**Household robot vacuum and mop with service station**

**Who and why**
- We supply a household-appliance brand that reopens our contract every year. Its customers want floors vacuumed and mopped with little attention from them.
- The station empties the robot, washes and dries its mop, refills it with water and charges it.
- Volume: 200,000 sets a year.
- Our sources may change between years, so motors, cells and bearings must be sizes that several makers sell.

**Robot**
- Passes through 400 mm gaps (bristles may bend) and under furniture 115 mm off the floor.
- At most 5 kg.
- Drives at 0.25 m/s or more, crosses 15 mm door sills and stops at stairs.
- Fan suction of at least 10 kPa.
- Runs 3 hours on a charge.
- Mops to within 5 mm of the skirting on at least one side.
- Keeps the wet mop clear of 8 mm carpet pile.
- Holds at least 0.2 L of dust.

**Station**
- With the robot parked and everything shut: at most 450 mm wide, 500 mm deep and 600 mm high.
- Robot and dry station together: at most 14 kg.
- Holds at least 3.5 L of clean water, 2.5 L of dirty water and 2.5 L of dust.
- One litre spilled while filling must not reach live parts.

**Supply and safety**
- 230 V, at most 1,650 W, through a detachable IEC 60320 C13 cord.
- IEC 60335-1 and 60335-2-2.

**Use and care**
- Indoor floors with hair, grit, wet patches, pets and children.
- The owner changes or cleans whatever collects dirt without tools.

**Open**
- Layout, materials, processes and suppliers.

## Design

**A tower over a garage**

The footprint decides the station first. A robot that holds two mop pads, a brush and a battery comes out near 350 mm across. The water needs two tanks of about 4 L, each 167 mm wide. One tank beside the robot already makes 353 + 167 = 520 mm, over the 450 allowed. So I stack: a bay at the bottom with its roof 137 mm up, then a deck with the dust bag and machinery, then the tanks, and a lid at 528 mm. The price is water above mains, which I deal with below.

The robot backs in, so that its dust port, water valve and charging plates all sit at the rear. Cheeks lead the tyres, two rollers guide the body, and each wheel settles between a 2.5 mm ridge and a stop. The motors have no brakes, so the ridges must hold the robot against the sprung contacts, the dust seal and the slope. They give about 6 N against up to 2 × 1.5 + 2 + 39 × sin 2.5° = 6.7 N, so they must be made higher.

The lidar sets the robot's height. Standing on the deck at 78.5 mm it would bring the cap to 115 mm, with nothing to spare. I sink its seat to 68 mm, and the cap ends at 104.5.

**Six motors, one set of gears**

Wheels, pads, roller and side brush all use 370-size motors and module 0.6 gears on 2 mm pins. Wheels and pads share a 55:1 train. A wheel motor at 4,900 rpm turns the 70 mm wheel at 89 rpm, or 0.33 m/s. With 92% per stage it gives 0.007 × 55 × 0.78 = 0.30 N m, and 1.07 at stall. Carpet that drags with 15% of the robot's 39 N asks for 39 × 0.15 / 2 × 0.035 = 0.10 N m per wheel.

A rigid axle would lose its grip as soon as the belly rides on a sill. So the gear case itself is a swing arm, pivoted 62 mm ahead of the axle, and the wheel can drop 28 mm. Its spring pulls with about 7 N, 41.7 mm above the pivot: 7 × 41.7 / 62 = 4.7 N at the tyre, plus the arm's own weight. Climbing a square 15 mm edge with 20 N on the wheel takes 20 × 0.0287 = 0.57 N m. That is above rated torque and below stall, so it is a short effort. The output runs in two 6700 bearings 19 mm apart. The wheel overhangs by 10.5 mm, so the nearer bearing sees 20 × 29.5 / 19 = 31 N, little against its static rating of about 430.

The roller turns at 1,240 rpm with 0.052 N m, or 2.5 N at the vane tips. Its housing floats on two pivots and rises 5.5 mm at the roller. A rubber bellows keeps the air path closed meanwhile. The side brush has 0.04 N m at 222 rpm.

A stalled pad motor puts 1.29 / 0.0162 = 80 N on the last gear's teeth, about 74 MPa at their roots. That is more than acetal's strength, so the last stage of wheels and pads is glass-filled PA6. The lighter gears stay acetal.

**Getting a wet cloth to the wall**

Two 125 mm pads fixed 63 mm off the middle leave 176.5 − 125.5 = 51 mm unmopped along a wall. So the right pad drive swings 50° about a steel pivot, and its pad then reaches 175.3 mm from the middle. A spring draws it out and a motor-driven cam pushes it home, so the pad gives way to furniture. The left drive has the same case but stays put.

A spring presses each pad down with 0.48 N/mm × 5.9 mm = 2.8 N. With about 1 N of weight on top and friction of 0.8 at a mean radius of 42 mm, the pad drags 3.8 × 0.8 × 0.042 = 0.13 N m, against 0.21 from the motor. For carpet, a small motor and an M3 screw raise the spinning shaft. At the top the spring pushes back with 7 N, and shaft, disc and soaked cloth add about 1 N. The drive gives 20.

**Water above mains**

A pump for dirty water would clog with hair. Instead an air pump evacuates the waste tank, and the tank sucks the sump dry. The lift from sump to standpipe is 0.47 m, or 46 mbar, and the pump's relief valve opens at 80. The vacuum loads the tank's lid with 0.167 × 0.170 × 8,000 = 227 N, hence its 10 mm ribs.

Both tanks stand in a one-piece well with an upstand round its flange. It holds about 1.5 L beside the tanks. Two of its ports lie over the suction motor, whose case is closed above. None lies over the power supply, relays or control board, and 12 mm ribs on the deck help to keep water from those. The mains heater has to sit among the hoses, so I buy it with its live terminals sealed against a leak. Both water valves are shut without current, so the clean tank can't siphon away. If the strainer clogs, the wash tray runs over a weir into the sump.

**Making 200,000**

At this volume nearly every shaped piece is injection moulded. Walls are mostly 2 mm in the robot and 2 to 3 in the station, with about 0.6° of draft. Most skins, the tanks and the chassis are ABS. The bay liner, rear cover and bag chamber are flame-retardant ABS; the deck and suction case are flame-retardant PC-ABS. Gear cases are glass-filled PA6, which keeps the gear centres. Tyres and vanes are TPE moulded over their cores. Rubber seals are EPDM or silicone, foam is die cut, axles are sawn from drawn hexagon bar, and charging plates are stamped.

I buy fans, pumps, heaters, lidar, camera and the pack of eight 18650 cells. Leads to the wheel arms and the swinging pad lie in loops that pay out over the travel. On each board, plugs that carry different supplies differ in series or pin count. Plugs that look alike can still be swapped, to the right voltage but the wrong function, so the line tests each drive.

The robot builds up from the chassis: sensors, caster and roller, then battery and bottom cover, wheel and pad modules, boards, and then the upper shell, whose leads are long enough to plug in while it is held above. Bumper, lidar, bin and pads come last. The station builds from its base through liner, deck and machinery to shell, well and rear cover.

**Against the brief**

- **Passage:** met. The strip is 353 mm across; measured on the diagonal, the side brush's arms make it 365 and the swung-out pad 390. The gap is 400. Height is 104.5, under 115.
- **Mass:** met by estimate, 4 kg of 5 for the robot and 12.5 kg of 14 in all.
- **Station size:** met, 396 × 442 × 528 mm of 450 × 500 × 600, without the cord's plug.
- **Speed:** met, 0.33 m/s for 0.25.
- **Sills:** to be tested. The torque is there, but the lugs must hook a sharp edge, the nose must ride up on its skid because a caster of 12 mm radius can't climb 15, and the belly, 11 mm up, and the raised pads, at 9, will rub. Hung on its belly, the robot has only about 5 N on each wheel, so that grip must be worked out, and the springs stiffened if it fails.
- **Stairs:** missed in reverse, otherwise to be tested. Four sensors watch the front and sides; none watches the rear when it reverses. A fifth must go in there, and its place, the way of its lead and the stopping distance have to be worked out.
- **Suction:** met by the fan's rating, 11 kPa for 10.
- **Three hours:** to be tested, and only in a quiet mode. 75 Wh allows 25 W on average. Sensing takes 7 of them; whether 18 will feed fan and motors has to be worked out. At full suction the 60 W fan and 7 W of sensing end it within 1.1 hours, so there it is missed. Three hours of that take over 3 × 67 = 201 Wh, so the buyer must say whether the quiet mode will do.
- **Skirting:** to be tested. On the right the pad ends 1.2 mm inside the robot's widest line, so the robot must follow the wall within 3.8 mm. The left keeps its 51.
- **Carpet:** not shown. The pads rise 9 mm, but their switch acts 0.5 before the stop. That leaves 0.5 over 8 mm pile for tilt and a sagging cloth, so the lift needs more stroke; how far the wheels sink is to be tested.
- **Contents:** met. The robot holds 0.22 L of dust (0.2 asked); the station holds a 3 L bag (2.5), about 3.9 L clean (3.5) and 3.0 L dirty (2.5) at the full sensor. The waste tank can therefore fill first.
- **Spill:** the well has the volume; the path is to be tested.
- **Power:** met. Heater and suction fan alone make 1,650 W, and dryer and supply would bring it to 1,810. So the control never runs heater and suction together, which leaves at most 1,000 + 100 + 60 = 1,160 W. The C14 inlet takes the cord.
- **Safety standards:** to be tested.
- **Floors:** hair, grit, pets and children are to be tested. Nothing keeps a wet patch out of the bin's filter and fan, so a guard must be designed.
- **Care without tools:** missed in part. Bag, tanks, filter, pads and roller come out by hand. A screw for a driver and a headed stem would keep the side brush and the caster in. So the brush has a knurled screw with a 12 mm head, which fingers turn, and the caster's stem hangs on an O-ring, 5 mm across over a bore of 4.1, which a pull on the wheel squeezes through. How hard a turn the screw's locking patch asks for, how hard a pull the ring asks for, and how often the ring bears the sharp edges of its bore are to be tested. The station's dust duct still lies behind the screwed rear cover. It needs a hatch of its own, with live parts still behind screws; how the duct comes out, and what then guards the live parts beside it, has to be worked out.
- **Common sizes:** met for the brushed motors, cells and bearings; not for fans, lidar, camera and processor. Each fan needs a second maker, whose unit may need other rubber mounts.

Three weaknesses stay open. The robot carries only 0.05 L of water and returns often to refill, which the buyer has yet to judge. While mopping each wheel carries only about 7 N, so grip is thin and must be weighed against the pads' drag, with softer pad springs if need be. The turret has no bump switch, so a low shelf can wedge it until it gets one.

The model that follows doesn't have the higher ridges, the rear cliff sensor, the pad lift's longer stroke, the guard against wet patches, the duct's hatch and the turret's switch yet. All are needed before release, and so are a second maker for each fan and the buyer's answer on running time and refills.

design.py (build123d, millimetres) builds the pieces and their assembly, and ends with product, the parts list, where each made piece names the folder of its shop programs. Its other words: bodies: what moves as one, the first standing still; joins: how the copies of a body hold; joints: a tree, each at 0 in the pose drawn; stops: copies that meet at the end of a range; couples: gears, screws, belts and cables; followers: pushed along until they touch; springs: their two ends; cables: drawn only; order: each copy with the way it comes from, and how far; show: about six seconds of the product at work; slings: cloth or cord fast to two bodies; bends: pressed aside as the other moves; yearly: how many are made in a year; spec: the ratings, loads, sizes and flows of such a product; drives: what moves each axis; tools: tool points with their payload. Part 1 of 6:

FILE: design.py
"""Robot vacuum and mop, parked in its service station."""

from contextlib import contextmanager
from math import acos, atan2, cos, degrees, dist, pi, radians, sin, tan

from build123d import *


# ---------------------------------------------------------------- sizes

SIDES = (1, -1)  # the robot's left and right
DRAFT = 0.6
WALL = 2  # the robot's mouldings
SMALL, MEDIUM, LARGE = 2.2, 2.9, 3.5  # thread-forming screws
PILOT = {SMALL: 1.75, MEDIUM: 2.3, LARGE: 2.8}
CLEAR = {SMALL: 2.5, MEDIUM: 3.3, LARGE: 4}

# Gearing, shared by all drives. A gearbox has its output on z, the motor's face on z = 0 and its gears above
MODULE, PRESSURE_ANGLE, BACKLASH, SHIFT = 0.6, 20, 0.12, 0.3
PINION_TEETH, CLUSTER_TEETH, FAST_TEETH, OUTPUT_TEETH, ROLLER_TEETH = 12, 42, 24, 54, 42
STAGE = MODULE * (PINION_TEETH + CLUSTER_TEETH) / 2
LAST_STAGE = MODULE * (PINION_TEETH + OUTPUT_TEETH) / 2  # the roller's last stage has the same
LAYERS = (12, 7.5, 3)  # undersides of the gear wheels, from the output on
WHEEL_FACE, PINION_FACE = 4, 5
CASE_FLOOR, CASE_RIM, CASE_HEIGHT, CASE_WALL, CASE_EAR, EAR_D = 2, 17, 19, 1.6, 8, 5.4
MOTOR_ROOM = 27  # the chamber's diameter at the motor's end
GEAR_PIN, GEAR_PIN_LENGTH = 2, 18
HEX, AXLE_LENGTH, SOCKET = 6, 30, 7  # axles and pad shafts, across flats
BEARING_BORE, BEARING_D, BEARING_WIDTH = 10, 15, 4  # ball bearing 6700
SEAT_D, SEAT_LIP = 18.6, 1.2
HUB_LOW, HUB_HIGH = CASE_FLOOR - BEARING_WIDTH, CASE_RIM + BEARING_WIDTH  # ends of an output gear
MOTOR_D, MOTOR_LENGTH, MOTOR_BOSS, MOTOR_SHAFT, MOTOR_SHAFT_LENGTH, MOTOR_SCREWS = 24.4, 30.8, 6.4, 2, 12, 17  # 370 frame, M3
MOTOR_BOARD = 22
MOTORS = {  # windings for 14.4 V: rated and stall torque in N m, and rpm under load
    "Wheel motor": (0.007, 0.025, 4900), "Roller motor": (0.01, 0.045, 7600), "Brush motor": (0.003, 0.012, 3500), "Mop motor": (0.005, 0.03, 9900)}
MICRO_SCREWS, MICRO_PLATE = 9, 1.3  # the N20's two M1.6 holes, and the plate under their heads
WASHER = 0.8  # ISO 7093 M3
LONG_TRAIN = dict(clusters=(LAST_STAGE, LAST_STAGE + STAGE), room=35, output=OUTPUT_TEETH, small=PINION_TEETH, gears=("Output gear", "Slow cluster", "Cluster gear"))  # 55 : 1
BRUSH_TRAIN = dict(clusters=(LAST_STAGE,), room=35, output=OUTPUT_TEETH, small=PINION_TEETH, gears=("Brush gear", "Cluster gear"))  # 16 : 1
ROLLER_TRAIN = dict(clusters=(LAST_STAGE,), room=28, output=ROLLER_TEETH, small=FAST_TEETH, gears=("Roller gear", "Roller cluster"))  # 6 : 1

# The robot's skin. Its origin is on the floor between the wheels, and it faces -y.
ROBOT_R, SIDE_R, TOP_R = 176.5, 175, 172.5  # strip, foot and top of the side wall
STRIP_Z, BUMPER_Z, BUMPER_TOP, BUMPER_WALL, BUMPER_END, BUMPER_TRAVEL = 21, 26.5, 80.5, 2.2, -3, 4
SKIRT_START, LIP_R, LID_R = 3, 163, 165.5
DECK_R = LIP_R - BUMPER_TRAVEL  # the deck's edge stops the bumper's lip
PLATE_Z, PLATE_TOP, PLATE_R = 17.5, 20, 173
DECK_Z, DECK_TOP, LID_Z, LID_TOP = 76.5, 78.5, 79, 81
BEZEL, BEZEL_Z, BEZEL_R = (143, 37.5), 50.5, 7
GLASS, GLASS_Y, GLASS_THICK, LENS_Z, LENS_PITCH, APERTURE = (57, 25), -171.2, 1.5, 52.5, 17.2, 14.5
POCKET_X, POCKET, POCKET_FLOOR = 42.5, (21, 29), -160.5
WINDOW, WINDOW_AT = (42, 18.5), (-45, 55.8)  # side windows, seen along x
TURRET, TURRET_D, TURRET_HOLE, CAGE_Z, CAP_Z, TURRET_TOP = (0, -64), 80.5, 86, 89.5, 92, 104.5
POST_ANGLES, TURRET_SCREW_R = (36, 144, 216, 324), 45
SEAT_Z, SEAT_R, LIDAR_EAR, CAGE_FOOT = 68, 51, 71.4, 73  # the lidar's seat

# The robot's inside
WHEEL_D, WHEEL_WIDTH, TRACK, RIM_D, LUGS = 70, 18, 235, 58, 18
ARM_X, ARM_ANGLE, ARM_PIVOT, ARM_HORN, ARM_PIN = 128, 16.7, (-62, 27), (-53, 68.7), 4  # places as (y, z)
SPRING_X, SPRING_PIN, SPRING_SLOT = 132, (33, 68.7), 9
HOUSING_IN, HOUSING_STEP, HOUSING_NOSE, HOUSING_OUT, HOUSING_FRONT, HOUSING_KNEE, HOUSING_BACK = 88, 104, 151, 155, -70.5, -23, 40
HOUSING_TOP, HOUSING_WALL = 75.5, 1.8
HOUSING_SCREWS = [(HOUSING_IN - 2.4, -52), (112, HOUSING_BACK + 2.4), (146, HOUSING_BACK + 2.4)]
DROP_SWITCH, DROP_SWITCH_Z = (99, -41), 22.4
CASTER, CASTER_TRAIL, CASTER_D, CASTER_WIDTH, FORK_R, FORK_TOP, STEM_D, STEM_TOP = (0, -131), 7, 24, 21, 21.5, 27, 4, 53
FORK_HUB, FORK_HUB_TOP, STEM_LENGTH = 7, 33, 28  # the steel stem is pressed into this hub, whose top takes the thrust
STEM_RING, STEM_RING_Z = (3, 1), 0.6  # the O-ring on which the caster hangs, and its height over the stem's bore
ROLLER_AT, ROLLER_D, ROLLER_X, CORE_D, VANES, VANE_PHASE, VANE_TWIST = (6, 20), 42, (-94, 62), 22, 4, 25, 40  # the vanes press 1 into the floor
TUNNEL_X, TUNNEL_R, TUNNEL_Z, GUARD_Z, GUARD_MOUTH, ROLLER_ANGLE = (-99, 66), 24, 7, 4.5, 17.2, 25
BLADE_X, BLADE_PRESS = (TUNNEL_X[0] + 4, TUNNEL_X[1] - 3.5), 0.3
FLOAT_PIVOT, FLOAT_ARMS, FLOAT_LUG, FLOAT_PIN, FLOAT_SEAT = (-52, 15.5), (-52, 12), 10.4, 3.7, 4
ROLLER_LOBES, GUARD_HOOKS, HOOK_Z, ROLLER_END = (67, 25), (-76, 44), 19, 70.5
CHIMNEY_X, CHIMNEY_Y, CHIMNEY_TOP, THROAT, THROAT_Z = 30, 12, 63, (52, 14), 52
BELLOWS_FOLD, THROAT_Y, THROAT_FRAME_X, THROAT_FRAME_TOP, THROAT_SCREWS = 6, 40, 39, 66, [(36, 39)]  # the throat's bellows, and the frame at its fixed end
BRUSH, BRUSH_HEADING, BRUSH_LOBES, BRUSH_POSE, BRUSH_KNEE, BRUSH_R = (-111, -97), -33, [(18, -24), (55, -6)], 177, 42, 87
DRIVE_Z = 41.5  # motor faces of the upright gearboxes
PAD_AT, PAD_D, CLOTH, CLOTH_HOLE, DISC_D, DISC_TOP, PAD_MAGNET = (63, 100), 125, 4, 26, 120, 6, (6, 2)
HOOK_ARM, HOOK_THICK, DRIP_SLOT = (20, 57, 10), 0.5, 34  # the hook tape's arms: from and to which radius, and how wide
PAD_LIFT, PAD_FLOAT = 9, 1.2  # how far a pad rises above the floor, and how far below it the spring can push it
PAD_STROKE = PAD_LIFT + PAD_FLOAT
MOP_TURNS, MOP_PIVOT, PIVOT_Z, PIVOT_TOP, SWING = (90, -5), (-20.2, -55.4), 30, 48, 50  # a mop drive lies along -y from its pad
PIVOT_BUSH, LIFT_SWITCH, LIFT_EYE = (6, 8, 6), (-8.25, -17), 51.2  # a sintered bush's bore, outside and length; the switch's place, and its light's height
FIN_X, FIN_TOP, MOP_HORN, SWING_SPRING_Z, SWING_ANCHOR, POST_TOP = -14, 54, (-17.3, -42.2), 63, (-135, 57), 75.8
LIFT_SCREW, LIFT_ROD, FRAME_POSTS, FRAME_Z, FRAME_TOP = (0, -25), (11, -17.5), [(-9.9, -35.5), (9.9, -35.5)], 55, 56.5
BEAM_TOP, BUSH_TOP, ROD_Z, ROD_LENGTH, COLLAR_Z, COLLAR_HEIGHT, TOWER_TOP = FRAME_Z - PAD_STROKE, 53.5, 36.5, 30, 47.4, 8.5, 75
PAD_SHAFT, LIFT_THREAD = COLLAR_Z - CLOTH + PAD_FLOAT, FRAME_TOP - DRIVE_Z + 1.2
SWING_MOTOR, SWING_MOTOR_Z, CAM_Z, CAM_THICK, CAM_LENGTH, CAM_NOSE = (-116, 58), 48, 49.7, 3, 34, 8
BATTERY, BATTERY_Y, COVER_Z, COVER_TOP, HOOD_TOP = (135, 38, 38), -81, 11, 13, 54
BATTERY_PAD, COVER_SCREWS, CARPET_SENSOR = (30, 30, 1.5), [(36, -51), (36, -114)], (-20, -38)
BATTERY_SOCKET, BATTERY_SOCKET_AT, BATTERY_LEADS = (14, 8, 18), (-18, -53), (16.7, 2.3)  # the leads leave the pack's lower edge
BOARD, BOARD_Y, BOARD_Z, BOARD_THICK, BOARD_SCREWS = (136, 96), -78, 57, 1.6, [(50, -53), (50, -121)]
PLUG_PITCH = {"ZH": 1.5, "PH": 2, "XH": 2.5, "VH": 3.96}  # JST; on one board, like plugs have the same supply on the same pins
MAIN_PLUGS = {  # middle on the board, turn, pins and series; the VH headers lie on their sides
    "battery": (61, 36, 180, 3, "VH"), "switch": (56.5, 25, 90, 2, "VH"), "left wheel": (63.5, 11.5, 90, 6, "PH"), "left mop": (63.5, -5.5, 90, 7, "PH"),
    "roller": (63.5, -18.5, 90, 2, "PH"), "pump": (56, -22.5, 90, 3, "ZH"), "fan": (63.5, -33, 90, 6, "XH"), "swing": (-63.5, 36, 90, 6, "PH"),
    "dock": (-56.5, 38, 90, 5, "PH"), "right wheel": (-63.5, 19, 90, 6, "PH"), "right mop": (-63.5, 1, 90, 7, "PH"), "side brush": (-63.5, -13, 90, 2, "PH"),
    "charge": (-63.5, -23, 90, 2, "XH"), "left sensors": (35, -43, 0, 6, "ZH"), "speaker": (20, -43, 0, 2, "ZH"), "lidar": (7.5, -43, 0, 4, "PH"),
    "camera": (-7.5, -43, 0, 4, "PH"), "carpet": (-21, -43, 0, 3, "PH"), "right sensors": (-36, -43, 0, 6, "ZH"), "bin": (-58, 25, 90, 4, "ZH")}
SIDE_PLUG = 4.5  # how high above the board the wires lie in a VH plug
POWER_SWITCH, SWITCH_SEAT = (50, -8), 73  # under the top lid
PILLARS, PILLAR_TOP = [(78.5, -70), (146, 56), (66, 146)], 67
LID_MAGNETS, MAGNET = [(112, -90), (135, 85)], (8, 2)
STRIP_POSTS, STRIP_EAR_TOP, COLUMNS, COLUMN_Z = [(60.5, -147), (139.5, -81)], 28, [(92, -138.5), (166, -11)], 23
BUMP_SPRING_X, BUMP_SPRING_Y, BUMP_SPRING_Z, BUMP_SWITCH, BUMP_SWITCH_WIDTH = 30, (-162, -147), 26, (44.5, -150), 13
STRIP_RIBS, STRIP_RIB_PITCH, STRIP_RIB_WIDTH, STRIP_RIB_TOP = 21, 8, 2.4, 29.3  # their pitch is in degrees
BUMPER_SIDE, BUMPER_YAW, BUMP_TRIP = 2, 0.6, 1.7  # its play to each side and in degrees, and how far a flag moves to its light
CAMERA_Y, CAMERA_Z, CAMERA_SCREWS, LENS_GAP = (-150, -136), 36, [(44, -130)], 2.5  # the gap is to the glass, with the bumper on its stops
PROCESSOR, PROCESSOR_AT, PROCESSOR_Z, PROCESSOR_SCREWS, SINK, SINK_FINS = (44, 36, 5), (97, -96), 36, [(-18, -14), (18, 14)], (28, 36, 20), 6
CLIFF_SENSORS = [(76.5, -137, 0), (162, 22, 90)]
DOCK_SENSOR, DOCK_SENSOR_Y, DOCK_SENSOR_Z = (24, 10), 169.6, 63
SPEAKER, PUMP, PUMP_EARS, PUMP_EAR_Z, DRIP_NOZZLE = (105, -102), (128, 58), [(-9, 10.5), (9, -10.5)], 28, (85, 140)
SPIGOT, SPIGOT_BORE, BARB = 3, 1.2, 0.22  # for silicone hose 2.5 x 3.5; how far a barb stands out
BIN, BIN_Y, BIN_TOP, BIN_DRAFT, BIN_LATCH, BIN_OUTLET = (82, 74), 81, 74, 0.8, 20, 26
BIN_FRONT, BIN_BACK = BIN_Y - BIN[1] / 2, BIN_Y + BIN[1] / 2
BIN_SWITCH, BIN_SWITCH_Y, BIN_SWITCH_PRESS = (-18, 31), 36.9, 1.4  # in a window of the throat frame; the bin's front wall presses its lever in this far
FINGER_WELL, FINGER_WELL_AT = (15, 22, 12), (18, 70)
FILTER, FILTER_X, FILTER_Y, FILTER_Z, PLEATS, PLENUM = (46, 48, 12), 14.5, 98, PLATE_TOP + 1.8, 19, 6
LATCH_LENGTH = 16  # of the bin's and the tanks' lids
FAN_AT, FAN_D, FAN_Y, SLEEVE_D, SLEEVE_END = (21, 48), 48, (121, 157), 54, 146
PORT_AT, PORT, DUCT_Y = (-23.5, 36.5), 27, 120.2  # the way out to the station's bag
FLAP_THICK, FLAP_HINGE = 2, 1.7
RESERVOIR, RESERVOIR_AT, RESERVOIR_TOP, RESERVOIR_SCREWS = (54, 36), (74, 57), 56, [(103.2, 49), (103.2, 66)]
RESERVOIR_BARBS = [(RESERVOIR_AT[0] + 12, RESERVOIR_AT[1] + side * 8) for side in SIDES]  # refill and suction
OVERFLOW = (RESERVOIR_AT[0] - 15, RESERVOIR_AT[1])
PUMP_BARBS = [(0, -5), (-4.5, 3), (4.5, 3)]  # in, and out to each pad
PLATE_AT, PLATE_Y, CHARGE_PLATE, REFILL_AT = (47, 65), 163.5, (13, 14, 0.5), (108, 66)
REFILL_SEAT, REFILL_RECESS = 128.5, 14
PLATE_NOTCH, PLATE_TAB = (6, 1.25), (3.5, 4.5)
PLATE_LUG = (0, PLATE_NOTCH[1] - CHARGE_PLATE[1] / 2 - 1.5 * CHARGE_PLATE[2], -PLATE_TAB[1])
COILS = {  # wire, outside, active coils, free and fitted length, ends
    "Wheel spring": (0.8, 7.4, 60, 61, 80.2, "hooks"), "Bumper spring": (0.4, 6, 8, 22, 15, "closed"),
    "Pad spring": (0.7, 11, 4, 21.5, 16.8, "closed"), "Swing spring": (0.6, 6, 30, 28, 47.2, "hooks")}
WHEEL_SPRING_TENSION = 2.4  # N, wound in

# The station. Its origin is on the floor under the middle of its face.
STATION_X, STATION_SEAM, STATION_DEPTH, STATION_TOP, FRONT_R, REAR_R, SIDE_DRAFT = 196, 240, 280, 528, 50, 38, 0.52
FRAME_WALL, DOOR_WALL = 3, 2.5  # shell and frame; lid, panel, rear cover and tanks
BAND_Z, BAND_DEPTH, BAND_END, SHELL_TOP, SHELL_STEP, SHELL_LOW = 505, 3, 101, 518, 105, 512.5
KEY_AT, KEY, MICROPHONE_X = (67.5, 511.3), (11, 4), 78.5
KEY_SCREWS = [(KEY_AT[0] - 13, KEY_AT[1]), (MICROPHONE_X + 8, KEY_AT[1])]
HINGE, HINGE_R, HINGE_LUGS, HINGE_PIN = (231.8, 520.5), 7.5, ((182.5, 186.5), (190, 194)), 16
BAY_TOP, BAY_R, BAY_Y, JAMB, LINER_FRONT = 137, 181, 44, [(192.8, 32), (181, 48)], 52
PANEL_X, PANEL_TOP, PANEL_R, PANEL_GAP, PANEL_NOTCH, RECESS = 176, 316, 33, 0.8, 26, 6
SPRUE_AT, SPRUE_HOLE = (0, PANEL_TOP - 6), 7  # the shell's sprue is drilled out behind the panel
DOCK_Y, DOCK_Z, DOCK_TILT, RAMP_SLOPE = 35, 13.5, 3.5, 2.5
RAMP_FRONT, RAMP_BACK, RAMP_X, TRACK_X = -159, 28, 194, (91, 161)
BUTTON_Y, CATCH_Z, CATCH_SCREWS, RAMP_TONGUES = (-17, 21), (2, 6), [(147, -22), (137, -22)], 60
CATCH_SEAT, CATCH_BOSS, RAMP_LIP = 3, 4.4, (40, 7, 11.7)
BEACON, BEACON_Z = (66, 50), 108
BEACON_UNIT, BEACON_UNIT_Z = (25, 15), 93  # behind the window's foot, facing the robot's dock sensor
GUIDE_AT, GUIDE_Z, GUIDE_D = (179.5, 62), (63, 84), 13.6
CRADLE_RIDGE, CRADLE_STOP = (21.5, 2.5), (50.8, 4)  # each wheel parks between a ridge and a stop, as (y, height)
CHEEK_X, CHEEK_Y, CHEEK_FLARE, CHEEK_HEIGHT = TRACK / 2 - WHEEL_WIDTH / 2 - 0.1, (-12, 14), 6.5, 4.5  # cheeks lead the tyres in by their inner sides

# The station's inside
BASE_Z, FRAME_BACK, FEET = 2, 273.5, [(157, 52), (168, 225)]
BASIN_D, BASIN_FLOOR, TRAY_Z, DRAIN_SLOPE, STRAINER = 136, 6.5, 8.5, 0.8, (0, 184)  # both floors are lowest at the strainer
SUMP, SUMP_FLOOR, SUMP_TOP, FLOOD_LEVEL, FLOOD_LEAD = (22, 244), 4.5, 24.5, 12, (0, 264.5)
WEIR, WEIR_Z = 24, 11.8  # the tray runs over here into the sump, if its strainer clogs
LINER_SCREWS, LINER_BOSS_Y, STATION_PILLARS = [(135, 32)], 182, [(168, 175), (152, 254)]
FLOOR_Z, FLOOR_TOP, UNIT_Z = 141, 143.5, 151.5  # the deck above the bay
DECK_HOLES = [(-160, 222), (165, 205), (168, 228)]
REAR_SCREW_X, REAR_SCREW_Z = 120, (27, 147, 505.5)
CHAMBER_X, CHAMBER_Y, CHAMBER_Z, CHAMBER_SCREWS, CHAMBER_LUG = 103, (RECESS + FRAME_WALL, 145), (148, 298), [(116, 160), (116, 288)], (60, 152)
GASKET_WIDTH, GASKET_THICK = 5.5, 5
BAG_PORT_Z, STATION_DUCT_Y, SNOUT_END, PANEL_MAGNETS = 255, (236, 272), 234, [(134, 175), (134, 275)]
BAG_COLLAR, MOTOR_FILTER, CUFF_LENGTH, CUFF_WALL = (60, 40, 2), (60, 56, 5), 4, 1.5
SUCTION_AT, SUCTION_D, SUCTION_Y, SUCTION_CASE_D, SUCTION_SCREWS = (56, 222), 98, (154, 250), 112, (60, 120, 240, 300)
DRYER_AT, DRYER_Y, WASH_NOZZLE, NOZZLE_LENGTH, REFILL_LENGTH, TAIL_LENGTH = (-88, 33), 228, (35, 33), 30, 41, 11
CONTACT_Y, CONTACT_SCREW_Z, CONTACT_WIDTH, CONTACT_THICK, CONTACT_HOLE = 229, 115, 8, 0.4, 6
CONTACT_LEGS, CONTACT_BENDS = (13, 36.1, 3.5), (64, -100)  # straight lengths from the screw's end on, and the bends between them
CONTACT_FREE = 7  # free, the leg stands this many degrees further out: the docked robot pushes it back 2.3, with 1.5 N
WELL_X, WELL_Y, WELL_Z, WELL_TOP, WELL_FEET, UPSTAND, KEY_LEAD = 177.5, (21.5, 208.5), 334.5, 502, [(50, 100)], 4, (37.5, 13)
TANK, TANK_X, TANK_Y, TANK_Z, TANK_TOP, TANK_R, PORT_Y, WASTE_PORTS = (167, 170), 85.5, 115, 338, 508, 26, 58, (-25, 25)
TANK_LATCH, LATCH_BAR, OUTLET_TOP, STANDPIPE_TOP, TANK_DRAFT = 30, 3.5, TANK_Z + 18, TANK_TOP - 32, 0.8
CLEAN_PORT, DIP_GAP, FULL_LEVEL, EMPTY_LEVEL = (55, 55), 2, 462, 352
BAIL_X, BAIL_Z, BAIL_REACH = 70, 514.5, 60
WATER_TAIL, WASTE_TAIL = (4.6, 2.8), (8.8, 6)  # outside and bore, for silicone hose 4 x 6 and 7.5 x 10
TANK_VALVE_RING, FLOAT_VALVE_RING, RING_DEPTH = (11, 2), (8.5, 2), 3.5  # O-rings, and how far down their pipes they sit
CONTROL_BOARD, CONTROL_AT, INLET_AT = (72, 84), (-149, 114), (-138, 205)
CONTROL_PLUGS = {
    "supply": (-14, 37, 0, 2, "XH"), "contacts": (14, 37, 0, 2, "PH"), "relays": (-14, -37, 0, 5, "PH"), "key": (2, -37, 0, 4, "ZH"), "heater": (15, -37, 0, 2, "ZH"),
    "feed pump": (31, 26, 90, 2, "PH"), "air pump": (31, 17, 90, 2, "PH"), "valve": (31, 6, 90, 3, "PH"), "beacon": (31, -7, 90, 4, "PH"), "levels": (31, -22, 90, 5, "PH")}
UNITS = {  # place on the deck, distance between its two screws, width, height and sockets
    "Power supply": ((-105, 212), 92, 82, 30, [(25, 25), (-30, -30)]), "Relay module": ((-140, 48), 36, 56, 20, [(-22, 8), (-11, 8), (0, 8), (11, 8), (22, 8), (22, -8)]),
    "Water heater": ((146, 68), 86, 36, 30, [(0, -25), (0, -8)]), "Feed pump": ((132, 160), 60, 27, 27, [(0, -18)]), "Air pump": ((135, 228), 52, 27, 27, [(0, -14)]),
    "Water valve": ((170, 138), 40, 26, 24, [(0, -10)])}
SOCKET_HEIGHT, BARB_HEIGHT = 5, TAIL_LENGTH + 1
HOSE_GRIP, HOSE_CLIP = 9, (7, 5.8, 5)  # how far a hose is pushed on, and the clip behind the barb of each clean water hose

# How far things move
ARM_DROP, FLOAT_RISE, CAM_TURN, LID_OPEN = 26.2, 5.5, 92, 95
RUN_OUT, RUN_SLOPE = 366, 2.1  # from the dock to the floor, clear of the ramp


# ---------------------------------------------------------------- sketches and features

WORKPLANES = {"z": (Plane.XY, 1), "y": (Plane.XZ, -1), "x": (Plane.YZ, 1)}  # sketches read (x, y), (x, z) and (y, z)


def polar(radius, angle, about=(0, 0)):
    return about[0] + radius * cos(radians(angle)), about[1] + radius * sin(radians(angle))


def both(*points):
    """Each point and its mirror image across the middle."""
    return [(side * x, *rest) for x, *rest in points for side in SIDES]


def discs(d, *points):
    with BuildSketch() as sketch:
        with Locations(*(points or [(0, 0)])):
            Circle(d / 2)
    return sketch.sketch


def rects(width, height, *points, r=0, turn=0):
    with BuildSketch() as sketch:
        with Locations(*(points or [(0, 0)])):
            RectangleRounded(width, height, r, rotation=turn) if r else Rectangle(width, height, rotation=turn)
    return sketch.sketch


def rect(x0, x1, y0, y1, r=0):
    return rects(abs(x1 - x0), abs(y1 - y0), ((x0 + x1) / 2, (y0 + y1) / 2), r=r)


def hexagon(across_flats, at=(0, 0)):
    with BuildSketch() as sketch:
        with Locations(at):
            RegularPolygon(across_flats / 2, 6, major_radius=False)
    return sketch.sketch


def outline(*corners):
    """A polygon; a corner's third number is its radius."""
    points = [corner[:2] for corner in corners]
    clockwise = sum(a[0] * b[1] - a[1] * b[0] for a, b in zip(points, points[1:] + points[:1])) < 0
    with BuildSketch() as sketch:
        Polygon(*(points[::-1] if clockwise else points), align=None)
        for x, y, radius in (corner for corner in corners if len(corner) > 2):
            fillet(sketch.vertices().sort_by_distance((x, y, 0))[0], radius)
    return sketch.sketch


def symmetric(*corners):
    """A polygon from the corners of its right half."""
    return outline(*corners, *[(-x, *rest) for x, *rest in corners[::-1]])


def link(a, d_a, b, d_b):
    """Two circles and the tangents between them."""
    way = degrees(atan2(b[1] - a[1], b[0] - a[0]))
    spread = degrees(acos((d_a - d_b) / 2 / dist(a, b)))
    with BuildSketch() as sketch:
        with BuildLine():
            near = ThreePointArc(*[polar(d_a / 2, way + turn, a) for turn in (spread, 180, -spread)])
            far = ThreePointArc(*[polar(d_b / 2, way + turn, b) for turn in (-spread, 0, spread)])
            Line(near @ 1, far @ 0)
            Line(far @ 1, near @ 0)
        make_face()
    return sketch.sketch


def arc_slot(about, radius, start, sweep, width):
    with BuildSketch() as sketch:
        SlotArc(Edge.make_three_point_arc(*[polar(radius, start + sweep * k / 2, about) for k in range(3)]), width)
    return sketch.sketch


def prism(sketch, start, end, draft=DRAFT, along="z"):
    """Solids from a sketch: true to size at start, and narrowing toward end by the draft."""
    plane, way = WORKPLANES[along]
    solids = []
    for face in (face for one in (sketch if isinstance(sketch, list) else [sketch]) for face in one.faces()):
        neutral = Plane((0, 0, way * start), z_dir=(0, 0, way * (end - start)))
        solid = Solid.extrude(face.moved(Location((0, 0, way * start))), (0, 0, way * (end - start)))
        if draft:
            solid = solid.draft([side for side in solid.faces() if abs(side.normal_at().Z) < 0.5], neutral, draft)
        solids.append(solid.moved(plane.location))
    return solids


def pad(sketch, start, end, draft=DRAFT, along="z"):
    add(prism(sketch, start, end, draft, along))


def pocket(sketch, start, end, draft=DRAFT, along="z"):
    add(prism(sketch, start, end, draft, along), mode=Mode.SUBTRACT)


def trim(sketch, start, end, draft=0, along="z"):
    add(prism(sketch, start, end, draft, along), mode=Mode.INTERSECT)


def holes(d, points, start, end, along="z"):
    pocket(discs(d, *points), start, end, 0, along)


def bore(d, points, start, end):
    """A running bore, drawn from both ends to a waist of that size."""
    for stop in (start, end):
        pocket(discs(d, *points), (start + end) / 2, stop, -DRAFT)


def bosses(screw, points, root, face, along="z", depth=None):
    """Bosses for thread-forming screws, from their root up to the face that the screw enters."""
    inward = 1 if root > face else -1
    pad(discs(2 * screw + 0.2, *points), face, root, -DRAFT, along)
    holes(PILOT[screw], points, face, face + inward * (depth or abs(root - face)), along)


def spun(*profile, at=(0, 0), along="z"):
    """A solid of revolution from its (radius, height) corners."""
    plane, way = WORKPLANES[along]
    section = outline(*[(radius, way * height, *rest) for radius, height, *rest in profile]).face()
    return Solid.revolve(section.moved(Plane.XZ.location), 360, Axis.Z).moved(plane.location * Location(at))


def tube(outer, inner, start, end, at=(0, 0), along="z"):
    return spun((inner / 2, start), (outer / 2, start), (outer / 2, end), (inner / 2, end), at=at, along=along)


def hose_tail(d, root, tip, at=(0, 0), along="z"):
    """A spigot with a low barb."""
    way, radius = (1 if tip > root else -1), d / 2
    return spun((0, root), (radius, root), (radius, tip - way * 3), (radius + BARB, tip - way * 2.6), (radius - 0.1, tip), (0, tip), at=at, along=along)


def countersinks(points, face, way, depth):
    """For ISO 7046 M1.6 screws, whose heads lie in that face."""
    add([spun((0, face - way), (1.6, face - way), (1.6, face), (1.5, face), (0.9, face + way * 0.6), (0.9, face + way * depth), (0, face + way * depth), at=at) for at in points],
        mode=Mode.SUBTRACT)


def latch_ribs(edge, rim, width):
    """Ribs down a box's walls at y = +-edge, under whose ends its lid's latches catch, and cheeks that locate the latches."""
    ribs = rects(1.5, 2.8, *[(k * (width - 4) / 6, side * (edge + 0.2)) for k in (-3, -1, 1, 3) for side in SIDES])
    cheeks = rects(1.6, 4.7, *both(*[(width / 2 + 1, side * (edge + 1.15)) for side in SIDES]))
    return prism(ribs, rim, rim - LATCH_LENGTH) + prism(cheeks, rim, rim - 8)


def lid_latches(edge, rim, width, thick, bar=1.5):
    """A lid's two latches. Each hangs on a bar, with a slot through which the mould forms its barb."""
    barb = rim - LATCH_LENGTH - 0.1
    section = [(2, rim), (3.5, rim), (3.25, barb - 5), (1.9, barb - 5), (0.3, barb - 0.8), (0.3, barb), (1.8, barb)]
    bars = [rect(-width / 2 - 8, width / 2 + 8, side * (edge - 1), side * (edge + 2 + bar)) - rect(-width / 2, width / 2, side * (edge + 0.1), side * (edge + 2)) for side in SIDES]
    arms = [prism(outline(*[(side * (edge + out), z) for out, z in section]), -width, width, 0, "x")[0] & prism(rects(width, 12, (0, side * edge)), rim, barb - 6, 1)[0]
            for side in SIDES]
    return prism(bars, rim, rim + thick) + arms


def teeth(count, shift):
    """Involute spur teeth, with a tooth on +x."""
    pitch = MODULE * count / 2
    base = pitch * cos(radians(PRESSURE_ANGLE))
    root, tip = pitch + MODULE * (shift - 1.25), pitch + MODULE * (shift + 0.95)
    involute = lambda radius: tan(acos(base / radius)) - acos(base / radius)
    thickness = MODULE * (pi / 2 + 2 * shift * tan(radians(PRESSURE_ANGLE))) - BACKLASH / 2
    half = lambda radius: degrees(thickness / 2 / pitch + involute(pitch) - involute(max(radius, base)))
    foot = max(root, base)
    flank = [(radius, half(radius)) for radius in (foot, (foot + tip) / 2, tip)]
    edges = []
    for middle in (360 * k / count for k in range(count)):
        rising = [polar(radius, middle - angle) for radius, angle in flank]
        falling = [polar(radius, middle + angle) for radius, angle in flank[::-1]]
        gap = [polar(foot, middle + half(foot)), polar(root, middle + half(foot)), polar(root, middle + 360 / count - half(foot)), polar(foot, middle + 360 / count - half(foot))]
        edges += [Edge.make_three_point_arc(*rising), Edge.make_line(rising[-1], falling[0]), Edge.make_three_point_arc(*falling)]
        edges += [Edge.make_line(a, b) for a, b in zip(gap, gap[1:]) if dist(a, b) > 1e-6]
    return Face(Wire(edges))


# ---------------------------------------------------------------- gears and gear cases

def make_motor_pinion():
    with BuildPart() as pinion:
        pad(teeth(PINION_TEETH, SHIFT), 0, PINION_FACE, 0)
        holes(MOTOR_SHAFT - 0.03, [(0, 0)], 0, PINION_FACE)
    return pinion.part


def make_cluster_gear(small=PINION_TEETH):
    top = WHEEL_FACE + PINION_FACE
    with BuildPart() as gear:
        pad(teeth(CLUSTER_TEETH, -SHIFT), 0, WHEEL_FACE, 0)
        pad(teeth(small, SHIFT), WHEEL_FACE, top, 0)
        pocket(discs(19.5) - discs(6), 0, WHEEL_FACE / 2, 3)  # web
        if small > PINION_TEETH:
            pocket(discs(10) - discs(5.5), top, WHEEL_FACE, 1)
        holes(GEAR_PIN + 0.2, [(0, 0)], 0, top)
    return gear.part


def make_slow_cluster():
    return make_cluster_gear()


def make_roller_cluster():
    return make_cluster_gear(FAST_TEETH)


def make_output_gear(count=OUTPUT_TEETH):
    top, journal = CASE_RIM - 0.5, BEARING_BORE / 2 + 0.01
    with BuildPart() as gear:
        pad(teeth(count, -SHIFT), LAYERS[0], top, 0)
        pocket(discs(MODULE * count - 6) - discs(11.3), top, LAYERS[0] + 2, 3)  # web
        pad(discs(11.5), LAYERS[0], CASE_FLOOR)  # shoulders for the inner rings
        pad(discs(11.3), top, CASE_RIM, 0)
        add(spun((0, HUB_LOW), (journal - 0.4, HUB_LOW), (journal, HUB_LOW + 0.4), (journal, HUB_HIGH - 0.4), (journal - 0.4, HUB_HIGH), (0, HUB_HIGH)))
        for end in (HUB_LOW, HUB_HIGH):
            pocket(hexagon(HEX + 0.1), LAYERS[0], end, -0.5)
    return gear.part


def make_brush_gear():
    return make_output_gear()


def make_roller_gear():
    return make_output_gear(ROLLER_TEETH)


def motor_place(train):
    return train["clusters"][-1] + STAGE


def case_outline(train, grow=0):
    return link((0, 0), train["room"] + 2 * grow, (motor_place(train), 0), MOTOR_ROOM + 2 * grow)


def case_screws(train):
    """Four ears, on the flanks of the case."""
    flank = lambda x: (train["room"] + (MOTOR_ROOM - train["room"]) * x / motor_place(train)) / 2 + CASE_WALL + 1.4
    return [(x, side * flank(x)) for x in (10, motor_place(train) - 10) for side in SIDES]


def motor_screws(train):
    return [(motor_place(train), side * MOTOR_SCREWS / 2) for side in SIDES]


def bearing_seat(face, way, plain):
    """The output's seat in a floor or cover whose inner face is given: for a 6700 bearing, or a plain bore."""
    seat, end = face + way * BEARING_WIDTH, face + way * (BEARING_WIDTH + (-0.2 if plain else SEAT_LIP))
    pad(discs(BEARING_BORE + 4 if plain else SEAT_D), face, end)
    holes(BEARING_BORE + (0.25 if plain else 3), [(0, 0)], face, end)
    if plain:
        holes(12, [(0, 0)], face, face + way * 0.2)
    else:
        crush_ribs = [rects(1, 1, polar(BEARING_D / 2 + 0.46, 45 * k), turn=45 * k) for k in range(8)]
        pocket(discs(BEARING_D + 0.3) - crush_ribs, face, seat, 0)
        add(spun((0, face), (BEARING_D / 2 + 0.5, face), (BEARING_D / 2 - 0.2, face + way * 0.7), (0, face + way * 0.7)), mode=Mode.SUBTRACT)


def gear_case(train, plain=False):
    """The cup that carries the motor and the gear pins."""
    pad(case_outline(train, CASE_WALL), CASE_RIM, 0)
    pad(discs(EAR_D, *case_screws(train)), CASE_RIM, CASE_RIM - CASE_EAR)
    pocket(case_outline(train), CASE_RIM, CASE_FLOOR)
    holes(PILOT[SMALL], case_screws(train), CASE_RIM, CASE_RIM - CASE_EAR)
    for x, layer in zip(train["clusters"], LAYERS[1:]):
        pad(discs(4.8, (x, 0)), CASE_FLOOR, layer - 0.2)
        holes(GEAR_PIN - 0.02, [(x, 0)], CASE_HEIGHT - GEAR_PIN_LENGTH, layer)
    bearing_seat(CASE_FLOOR, -1, plain)
    holes(MOTOR_BOSS + 0.1, [(motor_place(train), 0)], 0, CASE_FLOOR)
    holes(3.3, motor_screws(train), 0, CASE_FLOOR)


def gear_cover(train, plain=False):
    pad(case_outline(train, CASE_WALL) + discs(EAR_D, *case_screws(train)), CASE_RIM, CASE_HEIGHT, 0)
    for x, layer in zip(train["clusters"], LAYERS[1:]):
        pad(discs(4.6, (x, 0)), CASE_RIM, layer + WHEEL_FACE + PINION_FACE + 0.2)
    holes(GEAR_PIN + 0.05, [(x, 0) for x in train["clusters"]], LAYERS[0], CASE_HEIGHT)
    holes(CLEAR[SMALL], case_screws(train), CASE_RIM, CASE_HEIGHT)
    bearing_seat(CASE_RIM, 1, plain)


def case_lobes(train, points):
    """Feet in the plane of the case's floor, by which it is screwed down."""
    nearest = lambda x: (min(max(x, 0), motor_place(train)), 0)
    pad([link(nearest(point[0]), 8.2, point, 8) - case_outline(train, 0.8) for point in points], CASE_FLOOR, 0, 0)
    holes(CLEAR[MEDIUM], points, 0, CASE_FLOOR)


def make_hexagon_axle(length=AXLE_LENGTH, tapped=(0, 1)):
    with BuildPart() as axle:
        pad(hexagon(HEX), 0, length, 0)
        for end in tapped:
            face, way = end * length, 1 - 2 * end
            add(spun((0, face), (1.5, face), (1.5, face + way * 8), (1.25, face + way * 8), (1.25, face + way * 10), (0, face + way * 10.75)), mode=Mode.SUBTRACT)  # M3
    return axle.part


# ---------------------------------------------------------------- the robot's frames of reference

def frame(origin, x_dir, z_dir):
    return Plane(origin, x_dir=x_dir, z_dir=z_dir).location


def seen_from(place, *point):
    """The x and y of a point in another frame."""
    spot = (place.inverse() * Location(point)).position
    return spot.X, spot.Y


def spot(place, *point):
    return tuple((place * Location(point)).position)


def arm_frame(side):
    return frame((side * ARM_X, 0, WHEEL_D / 2), (0, *polar(1, 180 - ARM_ANGLE)), (side, 0, 0))


def mop_frame(side):
    return Location((side * PAD_AT[0], PAD_AT[1], 0), (0, 0, MOP_TURNS[side < 0]))


ROBOT = Location((0, DOCK_Y, DOCK_Z), (DOCK_TILT, 0, 0))
ROLLER_BOX = frame((TUNNEL_X[1], *ROLLER_AT), (0, *polar(1, 180 - ROLLER_ANGLE)), (1, 0, 0))
BRUSH_BOX = frame((*BRUSH, DRIVE_Z), (*polar(1, BRUSH_HEADING), 0), (0, 0, -1))
MOP_BOX = frame((0, 0, DRIVE_Z), (0, -1, 0), (0, 0, -1))  # within a mop drive
MOP_PIVOTS = [spot(mop_frame(side), *MOP_PIVOT)[:2] for side in SIDES]
CAM_HOME = MOP_TURNS[1] + degrees(acos((FIN_X - CAM_NOSE / 2 - seen_from(mop_frame(-1), *SWING_MOTOR)[0]) / CAM_LENGTH))
LIFT_MOTOR_SCREWS, SWING_MOTOR_SCREWS = [[(x + side * MICRO_SCREWS / 2, y) for side in SIDES] for x, y in (LIFT_SCREW, SWING_MOTOR)]
PUMP_SCREWS = [(PUMP[0] + x, PUMP[1] + y) for x, y in PUMP_EARS]
BRUSH_SCREWS = [spot(BRUSH_BOX, *lobe)[:2] for lobe in BRUSH_LOBES]
ROLLER_SCREWS = [polar(TUNNEL_R + 2.2, angle, ROLLER_AT) for angle in ROLLER_LOBES]
PROCESSOR_BOSSES = [(PROCESSOR_AT[0] + x, PROCESSOR_AT[1] + y) for x, y in PROCESSOR_SCREWS]
TURRET_SCREWS = [polar(TURRET_SCREW_R, angle, TURRET) for angle in POST_ANGLES]


def side_radius(z):
    return SIDE_R + (TOP_R - SIDE_R) * (z - BUMPER_Z) / (BUMPER_TOP - BUMPER_Z)


def robot_body(inset=0, low=10, high=90):
    """The cone of the robot's side wall."""
    return spun((0, low), (side_radius(low) - inset, low), (side_radius(high) - inset, high), (0, high)).rotate(Axis.Z, 10)


def robot_wall(outer, inner):
    return robot_body(outer) - robot_body(inner, 5, 95)


# ---------------------------------------------------------------- the robot's skin

def bumper_openings():
    """The bezel's opening, and the left and right windows'."""
    front = prism(rects(BEZEL[0] + 0.3, BEZEL[1] + 0.3, (0, BEZEL_Z), r=BEZEL_R), -150, -200, -DRAFT, "y")
    return [front] + [prism(rects(WINDOW[0] + 0.2, WINDOW[1] + 0.2, WINDOW_AT, r=2), side * 155, side * 200, -DRAFT, "x") for side in SIDES]


def make_bumper():
    inner = TOP_R - WALL
    with BuildPart() as bumper:
        add(spun((SIDE_R, BUMPER_Z), (TOP_R, BUMPER_TOP, 1), (inner, BUMPER_TOP), (inner - 0.2, DECK_TOP), (LIP_R, DECK_TOP), (LIP_R, DECK_Z),
                 (side_radius(DECK_Z) - BUMPER_WALL, DECK_Z), (SIDE_R - BUMPER_WALL, BUMPER_Z)))
        trim(rect(-200, 200, -200, BUMPER_END), BUMPER_Z, LID_TOP, DRAFT)
        bosses(SMALL, both(*COLUMNS), DECK_Z, COLUMN_Z, depth=8)
        add([solid for opening in bumper_openings() for solid in opening], mode=Mode.SUBTRACT)
    return bumper.part


def bumper_slots(d):
    """The room of posts of that size while the bumper floats back and to the sides. The springs centre it in the points of these diamonds."""
    with BuildSketch() as sketch:
        with Locations(*both(*STRIP_POSTS)):
            add(outline((0, 0), (BUMPER_SIDE, -BUMPER_TRAVEL / 2), (0, -BUMPER_TRAVEL), (-BUMPER_SIDE, -BUMPER_TRAVEL / 2)))
        offset(amount=d / 2)
    return sketch.sketch

def make_bumper_strip():
    flange_top, inner = STRIP_Z + WALL, 170.3
    with BuildPart() as strip:
        add(spun((inner, STRIP_Z), (ROBOT_R, STRIP_Z), (ROBOT_R - 0.3, BUMPER_Z, 1.1), (173.2, BUMPER_Z), (173, flange_top), (inner, flange_top)))
        trim(rect(-200, 200, -200, BUMPER_END), STRIP_Z, BUMPER_Z)
        # Ribs behind the bumper's foot pass a blow on to the posts
        backs = [(side_radius(z) - BUMPER_WALL - 0.1, z) for z in (BUMPER_Z, STRIP_RIB_TOP)]
        section = outline((inner, flange_top), (SIDE_R - 1, flange_top), (SIDE_R - 1, BUMPER_Z), *backs, (inner + 0.1, STRIP_RIB_TOP))
        rib = prism(section, -2, 2, 0, "y")[0] & prism(rects(20, STRIP_RIB_WIDTH, (inner, 0)), flange_top, STRIP_RIB_TOP)[0]
        add([rib.rotate(Axis.Z, STRIP_RIB_PITCH * (k - STRIP_RIBS // 2) - 90) for k in range(STRIP_RIBS)])
        # Slotted ears, spring seats and the flags of the bump switches
        tongues = [rect(side * 23, side * 66, -172, -157) for side in SIDES] + [rect(side * 55, side * 66, -160, -154.5) for side in SIDES]
        tongues += [link(at, 7, (at[0] * 1.03, at[1] * 1.03), 7) for at in both(*COLUMNS)]
        tongues += [rect(side * (x + 1), side * (x + 20), y - 7, y + 3) for x, y in STRIP_POSTS[1:] for side in SIDES]
        pad([tongue & discs(2 * 172) for tongue in tongues], STRIP_Z, flange_top, 0)
        pad(bumper_slots(9.8), STRIP_Z, STRIP_EAR_TOP)
        pocket(bumper_slots(6.3), STRIP_Z, STRIP_EAR_TOP, -DRAFT)
        seats = both((BUMP_SPRING_X, BUMP_SPRING_Y[0]))
        pad([rect(x - 5, x + 5, y - 2, y + 4) - rect(x - 3.3, x + 3.3, y, y + 5) for x, y in seats], flange_top, 30)
        pad([rect(x - 0.7, x + 0.7, -160, y - BUMP_TRIP) for x, y in both(BUMP_SWITCH)], STRIP_Z, STRIP_EAR_TOP)
        holes(CLEAR[SMALL], both(*COLUMNS), STRIP_Z, flange_top)
    return strip.part


def funnel(x, grow):
    """The V-shaped recess in front of a line laser."""
    ends = [(POCKET_FLOOR + grow, (5, POCKET[1] - 7)), (-174, (POCKET[0] + 7, POCKET[1] + 2))]
    return Solid.make_loft([rects(w + 2 * grow, h + 2 * grow, (x, BEZEL_Z), r=1 + grow).face().outer_wire().moved(Plane.XZ.offset(-y).location)
                            for y, (w, h) in ends], ruled=True)


def make_bezel():
    pockets, glass_seat, glass_at = both((POCKET_X, BEZEL_Z)), GLASS_Y + GLASS_THICK, (0, LENS_Z - 0.5)
    with BuildPart() as bezel:
        pad(rects(BEZEL[0] + 5, BEZEL[1] + 4, (0, BEZEL_Z), r=BEZEL_R + 2), -145, -180, 0, "y")
        add(robot_body(BUMPER_WALL), mode=Mode.INTERSECT)
        pad(rects(*BEZEL, (0, BEZEL_Z), r=BEZEL_R), -150, -180, 0, "y")
        add(robot_body(BUMPER_WALL + 1.2), mode=Mode.SUBTRACT)
        pad(rects(GLASS[0] + 3, GLASS[1] + 3, glass_at, r=3), glass_seat + WALL, -176, 0, "y")
        add([funnel(x, 1.7) for x, _ in pockets])
        pocket(rects(GLASS[0] + 0.3, GLASS[1] + 0.3, glass_at, r=2), glass_seat, -182, -3, "y")
        add([funnel(x, 0) for x, _ in pockets], mode=Mode.SUBTRACT)
        holes(APERTURE, [(k * LENS_PITCH, LENS_Z) for k in (-1, 0, 1)], -160, -175, "y")
        pocket(rects(3, 17, *pockets, r=1), POCKET_FLOOR - 1, POCKET_FLOOR + 3, 0, "y")  # slits of the line lasers
        add(robot_body(), mode=Mode.INTERSECT)
    return bezel.part


def make_left_window():
    with BuildPart() as window:
        add([prism(rects(*WINDOW, WINDOW_AT, r=2), 150, 180, 0, "x")[0] & robot_wall(0, BUMPER_WALL + 0.5),
             prism(rects(WINDOW[0] + 4, WINDOW[1] + 4, WINDOW_AT, r=3), 150, 180, 0, "x")[0] & robot_wall(BUMPER_WALL, BUMPER_WALL + 1.1)])
    return window.part


def mirrored(part, about=Plane.YZ):
    with BuildPart() as other:
        add(part)
        mirror(about=about, mode=Mode.REPLACE)
    return other.part


def make_right_window():
    return mirrored(make_left_window())


def make_top_lid():
    with BuildPart() as lid:
        with BuildSketch(Plane.XY.offset(LID_Z)):
            Circle(TOP_R)
            add(rect(-200, 200, -200, SKIRT_START), mode=Mode.SUBTRACT)
            Circle(LID_R)
            add(discs(TURRET_HOLE, TURRET), mode=Mode.SUBTRACT)
        extrude(amount=LID_TOP - LID_Z)
        chamfer(lid.edges().group_by(Axis.Z)[-1], 0.7)
        pad(discs(MAGNET[0] + 3, *both(*LID_MAGNETS)), LID_Z, LID_Z - MAGNET[1], 1)
        holes(MAGNET[0] + 0.05, both(*LID_MAGNETS), LID_Z - MAGNET[1], LID_Z)
    return lid.part


def refill_recess(grow):
    x, z = REFILL_AT
    return rect(x - REFILL_RECESS / 2 - grow, x + REFILL_RECESS / 2 + grow, z - REFILL_RECESS / 2 - grow, DECK_Z + grow / 2, r=1.5)


def skirt_openings():
    """Dust port, exhaust grille, charging plates, dock sensor and refill port"""
    through = [rects(PORT - 1, PORT - 1, PORT_AT, r=2), rects(36, 2.5, *[(80, 34 + 5 * k) for k in range(5)], r=1), rects(5, 2, *both((PLATE_AT[0], PLATE_AT[1] - 6.5)))]
    recesses = rects(CHARGE_PLATE[0] + 3, CHARGE_PLATE[1] + 4, *both(PLATE_AT), r=1.5)
    return (prism(through[:2], 135, 200, -DRAFT, "y") + prism(through[2], 155, 200, 0, "y") + prism(recesses, PLATE_Y, 200, -DRAFT, "y")
            + prism(rects(DOCK_SENSOR[0] + 0.2, DOCK_SENSOR[1] + 0.2, (0, DOCK_SENSOR_Z), r=1), 165, 200, -DRAFT, "y")
            + prism(discs(8, REFILL_AT), 120, 200, 0, "y") + prism(refill_recess(0), REFILL_SEAT, 200, -DRAFT, "y"))


def make_upper_shell():
    magnets, magnet_z = both(*LID_MAGNETS), LID_Z - MAGNET[1]
    with BuildPart() as shell:
        add(spun((0, DECK_Z), (side_radius(DECK_Z) - WALL, DECK_Z), (side_radius(STRIP_Z) - WALL, STRIP_Z), (side_radius(STRIP_Z), STRIP_Z),
                 (side_radius(DECK_TOP), DECK_TOP), (0, DECK_TOP)).rotate(Axis.Z, -90))
        trim(rect(-200, 200, SKIRT_START, 200), STRIP_Z, LID_Z, DRAFT)
        pad(discs(2 * DECK_R), DECK_Z, DECK_TOP, 0)
        # What the lid hides
        pad(discs(2 * SEAT_R + 2 * WALL, TURRET), DECK_Z, SEAT_Z - WALL, 2)
        pocket(discs(2 * SEAT_R, TURRET), DECK_TOP, SEAT_Z, 2)
        pad(discs(6.2, *TURRET_SCREWS), SEAT_Z - 4, LIDAR_EAR, 0)
        holes(PILOT[MEDIUM], TURRET_SCREWS, SEAT_Z - 4, LIDAR_EAR)
        pocket([rects(22, 14, (TURRET[0], TURRET[1] - SEAT_R + 1), r=2), rects(BIN[0] + 1.5, BIN[1] + 1.5, (0, BIN_Y), r=5),
                rects(BIN[0] + 8.5, BIN_LATCH + 18, (0, BIN_Y), r=1), rects(PORT + 7, 12, (PORT_AT[0], BIN_BACK - 2.5), r=1)], SEAT_Z - 3, LID_Z, 0)
        bosses(MEDIUM, both(*PILLARS), DECK_Z, PILLAR_TOP, depth=9)
        pad(rects(23, 18, POWER_SWITCH, r=3), DECK_Z, SWITCH_SEAT - 1.5, 2)
        pocket(rects(19, 14, POWER_SWITCH, r=1), DECK_TOP, SWITCH_SEAT, 2)
        pocket(rects(13.8, 9, POWER_SWITCH), SWITCH_SEAT - 1.5, SWITCH_SEAT, 0)
        pad(discs(MAGNET[0] + 7, *magnets), DECK_Z, magnet_z - MAGNET[1] - 1.2, 20)
        holes(MAGNET[0] + 3.5, magnets, magnet_z, DECK_TOP)
        holes(MAGNET[0] + 0.05, magnets, magnet_z - MAGNET[1], magnet_z)
        pad(rects(30, 1.6, (FAN_AT[0], 128), (FAN_AT[0], 140)), DECK_Z, FAN_AT[1] + SLEEVE_D / 2 - 0.2, 0)
        pad(rects(20, 1.8, (PORT_AT[0], 128)), DECK_Z, PORT_AT[1] + PORT / 2 + WALL)
        pad([rects(1.4, 30, *both((20, 0), (60, 0))), rects(136, 1.4, (0, -126), (0, 24))], DECK_Z, DECK_Z - 3, 0)  # ribs
        add([back & robot_body(1) for back in prism(rects(CHARGE_PLATE[0] + 6, 14, *both((PLATE_AT[0], PLATE_Y + 5.5))), DECK_Z, PLATE_AT[1] - 10.5, 0)])
        add(prism(rects(DOCK_SENSOR[0] + 6, 8, (0, DOCK_SENSOR_Y + 4)), DECK_Z, DOCK_SENSOR_Z - DOCK_SENSOR[1] / 2 - WALL, 0)[0] & robot_body(1))
        add(prism(refill_recess(WALL), REFILL_SEAT - WALL, 150, 0, "y")[0] & robot_body(1))
        add(prism(rects(34, 16, (0, TOP_R), r=5), DECK_Z, DECK_Z - 6.5, 2)[0] & robot_body(1))  # finger notch under the lid's edge
        pocket(rects(30, 12, (0, TOP_R), r=3), DECK_TOP, DECK_Z - 4.5, 2)
        add(skirt_openings(), mode=Mode.SUBTRACT)
    return shell.part


def make_turret_cage():
    radius = TURRET_D / 2 - 0.5
    blends = rect(-4.5, 4.5, CAGE_Z - 2.05, CAGE_Z) - discs(4.1, *both((4.5, CAGE_Z - 2.05)))  # each post flares into the ring
    with BuildPart() as cage:
        add(spun((32, CAGE_Z), (radius, CAGE_Z), (radius, CAP_Z), (radius - 1.7, CAP_Z),
                 (radius - 1.8, CAP_Z + 1.5), (radius - 3.2, CAP_Z + 1.5), (radius - 3.3, CAP_Z), (32, CAP_Z)))
        for angle in POST_ANGLES:
            ends = [rects(4.1, width, polar(radius - inward, angle), turn=angle).face().outer_wire().moved(Location((0, 0, z)))
                    for width, inward, z in ((5, 2.15, CAGE_Z), (4.6, 1.85, CAGE_FOOT))]
            add(Solid.make_loft(ends, ruled=True))
            add([(blend & prism(discs(2 * radius), CAGE_FOOT, CAGE_Z, 0)[0].rotate(Axis.Z, 180)).rotate(Axis.Z, angle) for blend in prism(blends, radius - 4.2, radius, 0, "x")])
            pad(rects(6, 3.7, polar(radius + 1.5, angle), turn=angle) + discs(7, polar(TURRET_SCREW_R, angle)), CAGE_FOOT, CAGE_FOOT + WALL, 0)
        holes(CLEAR[MEDIUM], [polar(TURRET_SCREW_R, angle) for angle in POST_ANGLES], LIDAR_EAR, LID_Z)
    return cage.part


def make_turret_cap():
    radius, top = TURRET_D / 2, TURRET_TOP
    with BuildPart() as cap:
        add(spun((radius - 2.1, CAP_Z), (radius, CAP_Z), (radius - 0.25, top, 1.8), (33, top), (31, top - 0.5), (0, top - 0.5), (0, top - 2.4), (radius - 2.3, top - 2.4, 0.8)))
    return cap.part


# ---------------------------------------------------------------- chassis

def wheel_opening(side):
    return outline(*[(side * x, *rest) for x, *rest in [(106, -41, 2), (150, -41, 2), (153, -20), (153, 38, 2), (106, 38, 2)]])


def cliff_slots(grow):
    return [rects(16 + grow, 8 + grow, *both((x, y)), turn=turn) for x, y, turn in CLIFF_SENSORS]


def bin_plan(grow, r):
    return rects(BIN[0] + 2 * grow, BIN[1] + 2 * grow, (0, BIN_Y), r=r)


def cam_outline():
    return link((0, 0), CAM_NOSE - 1, (CAM_LENGTH, 0), CAM_NOSE)
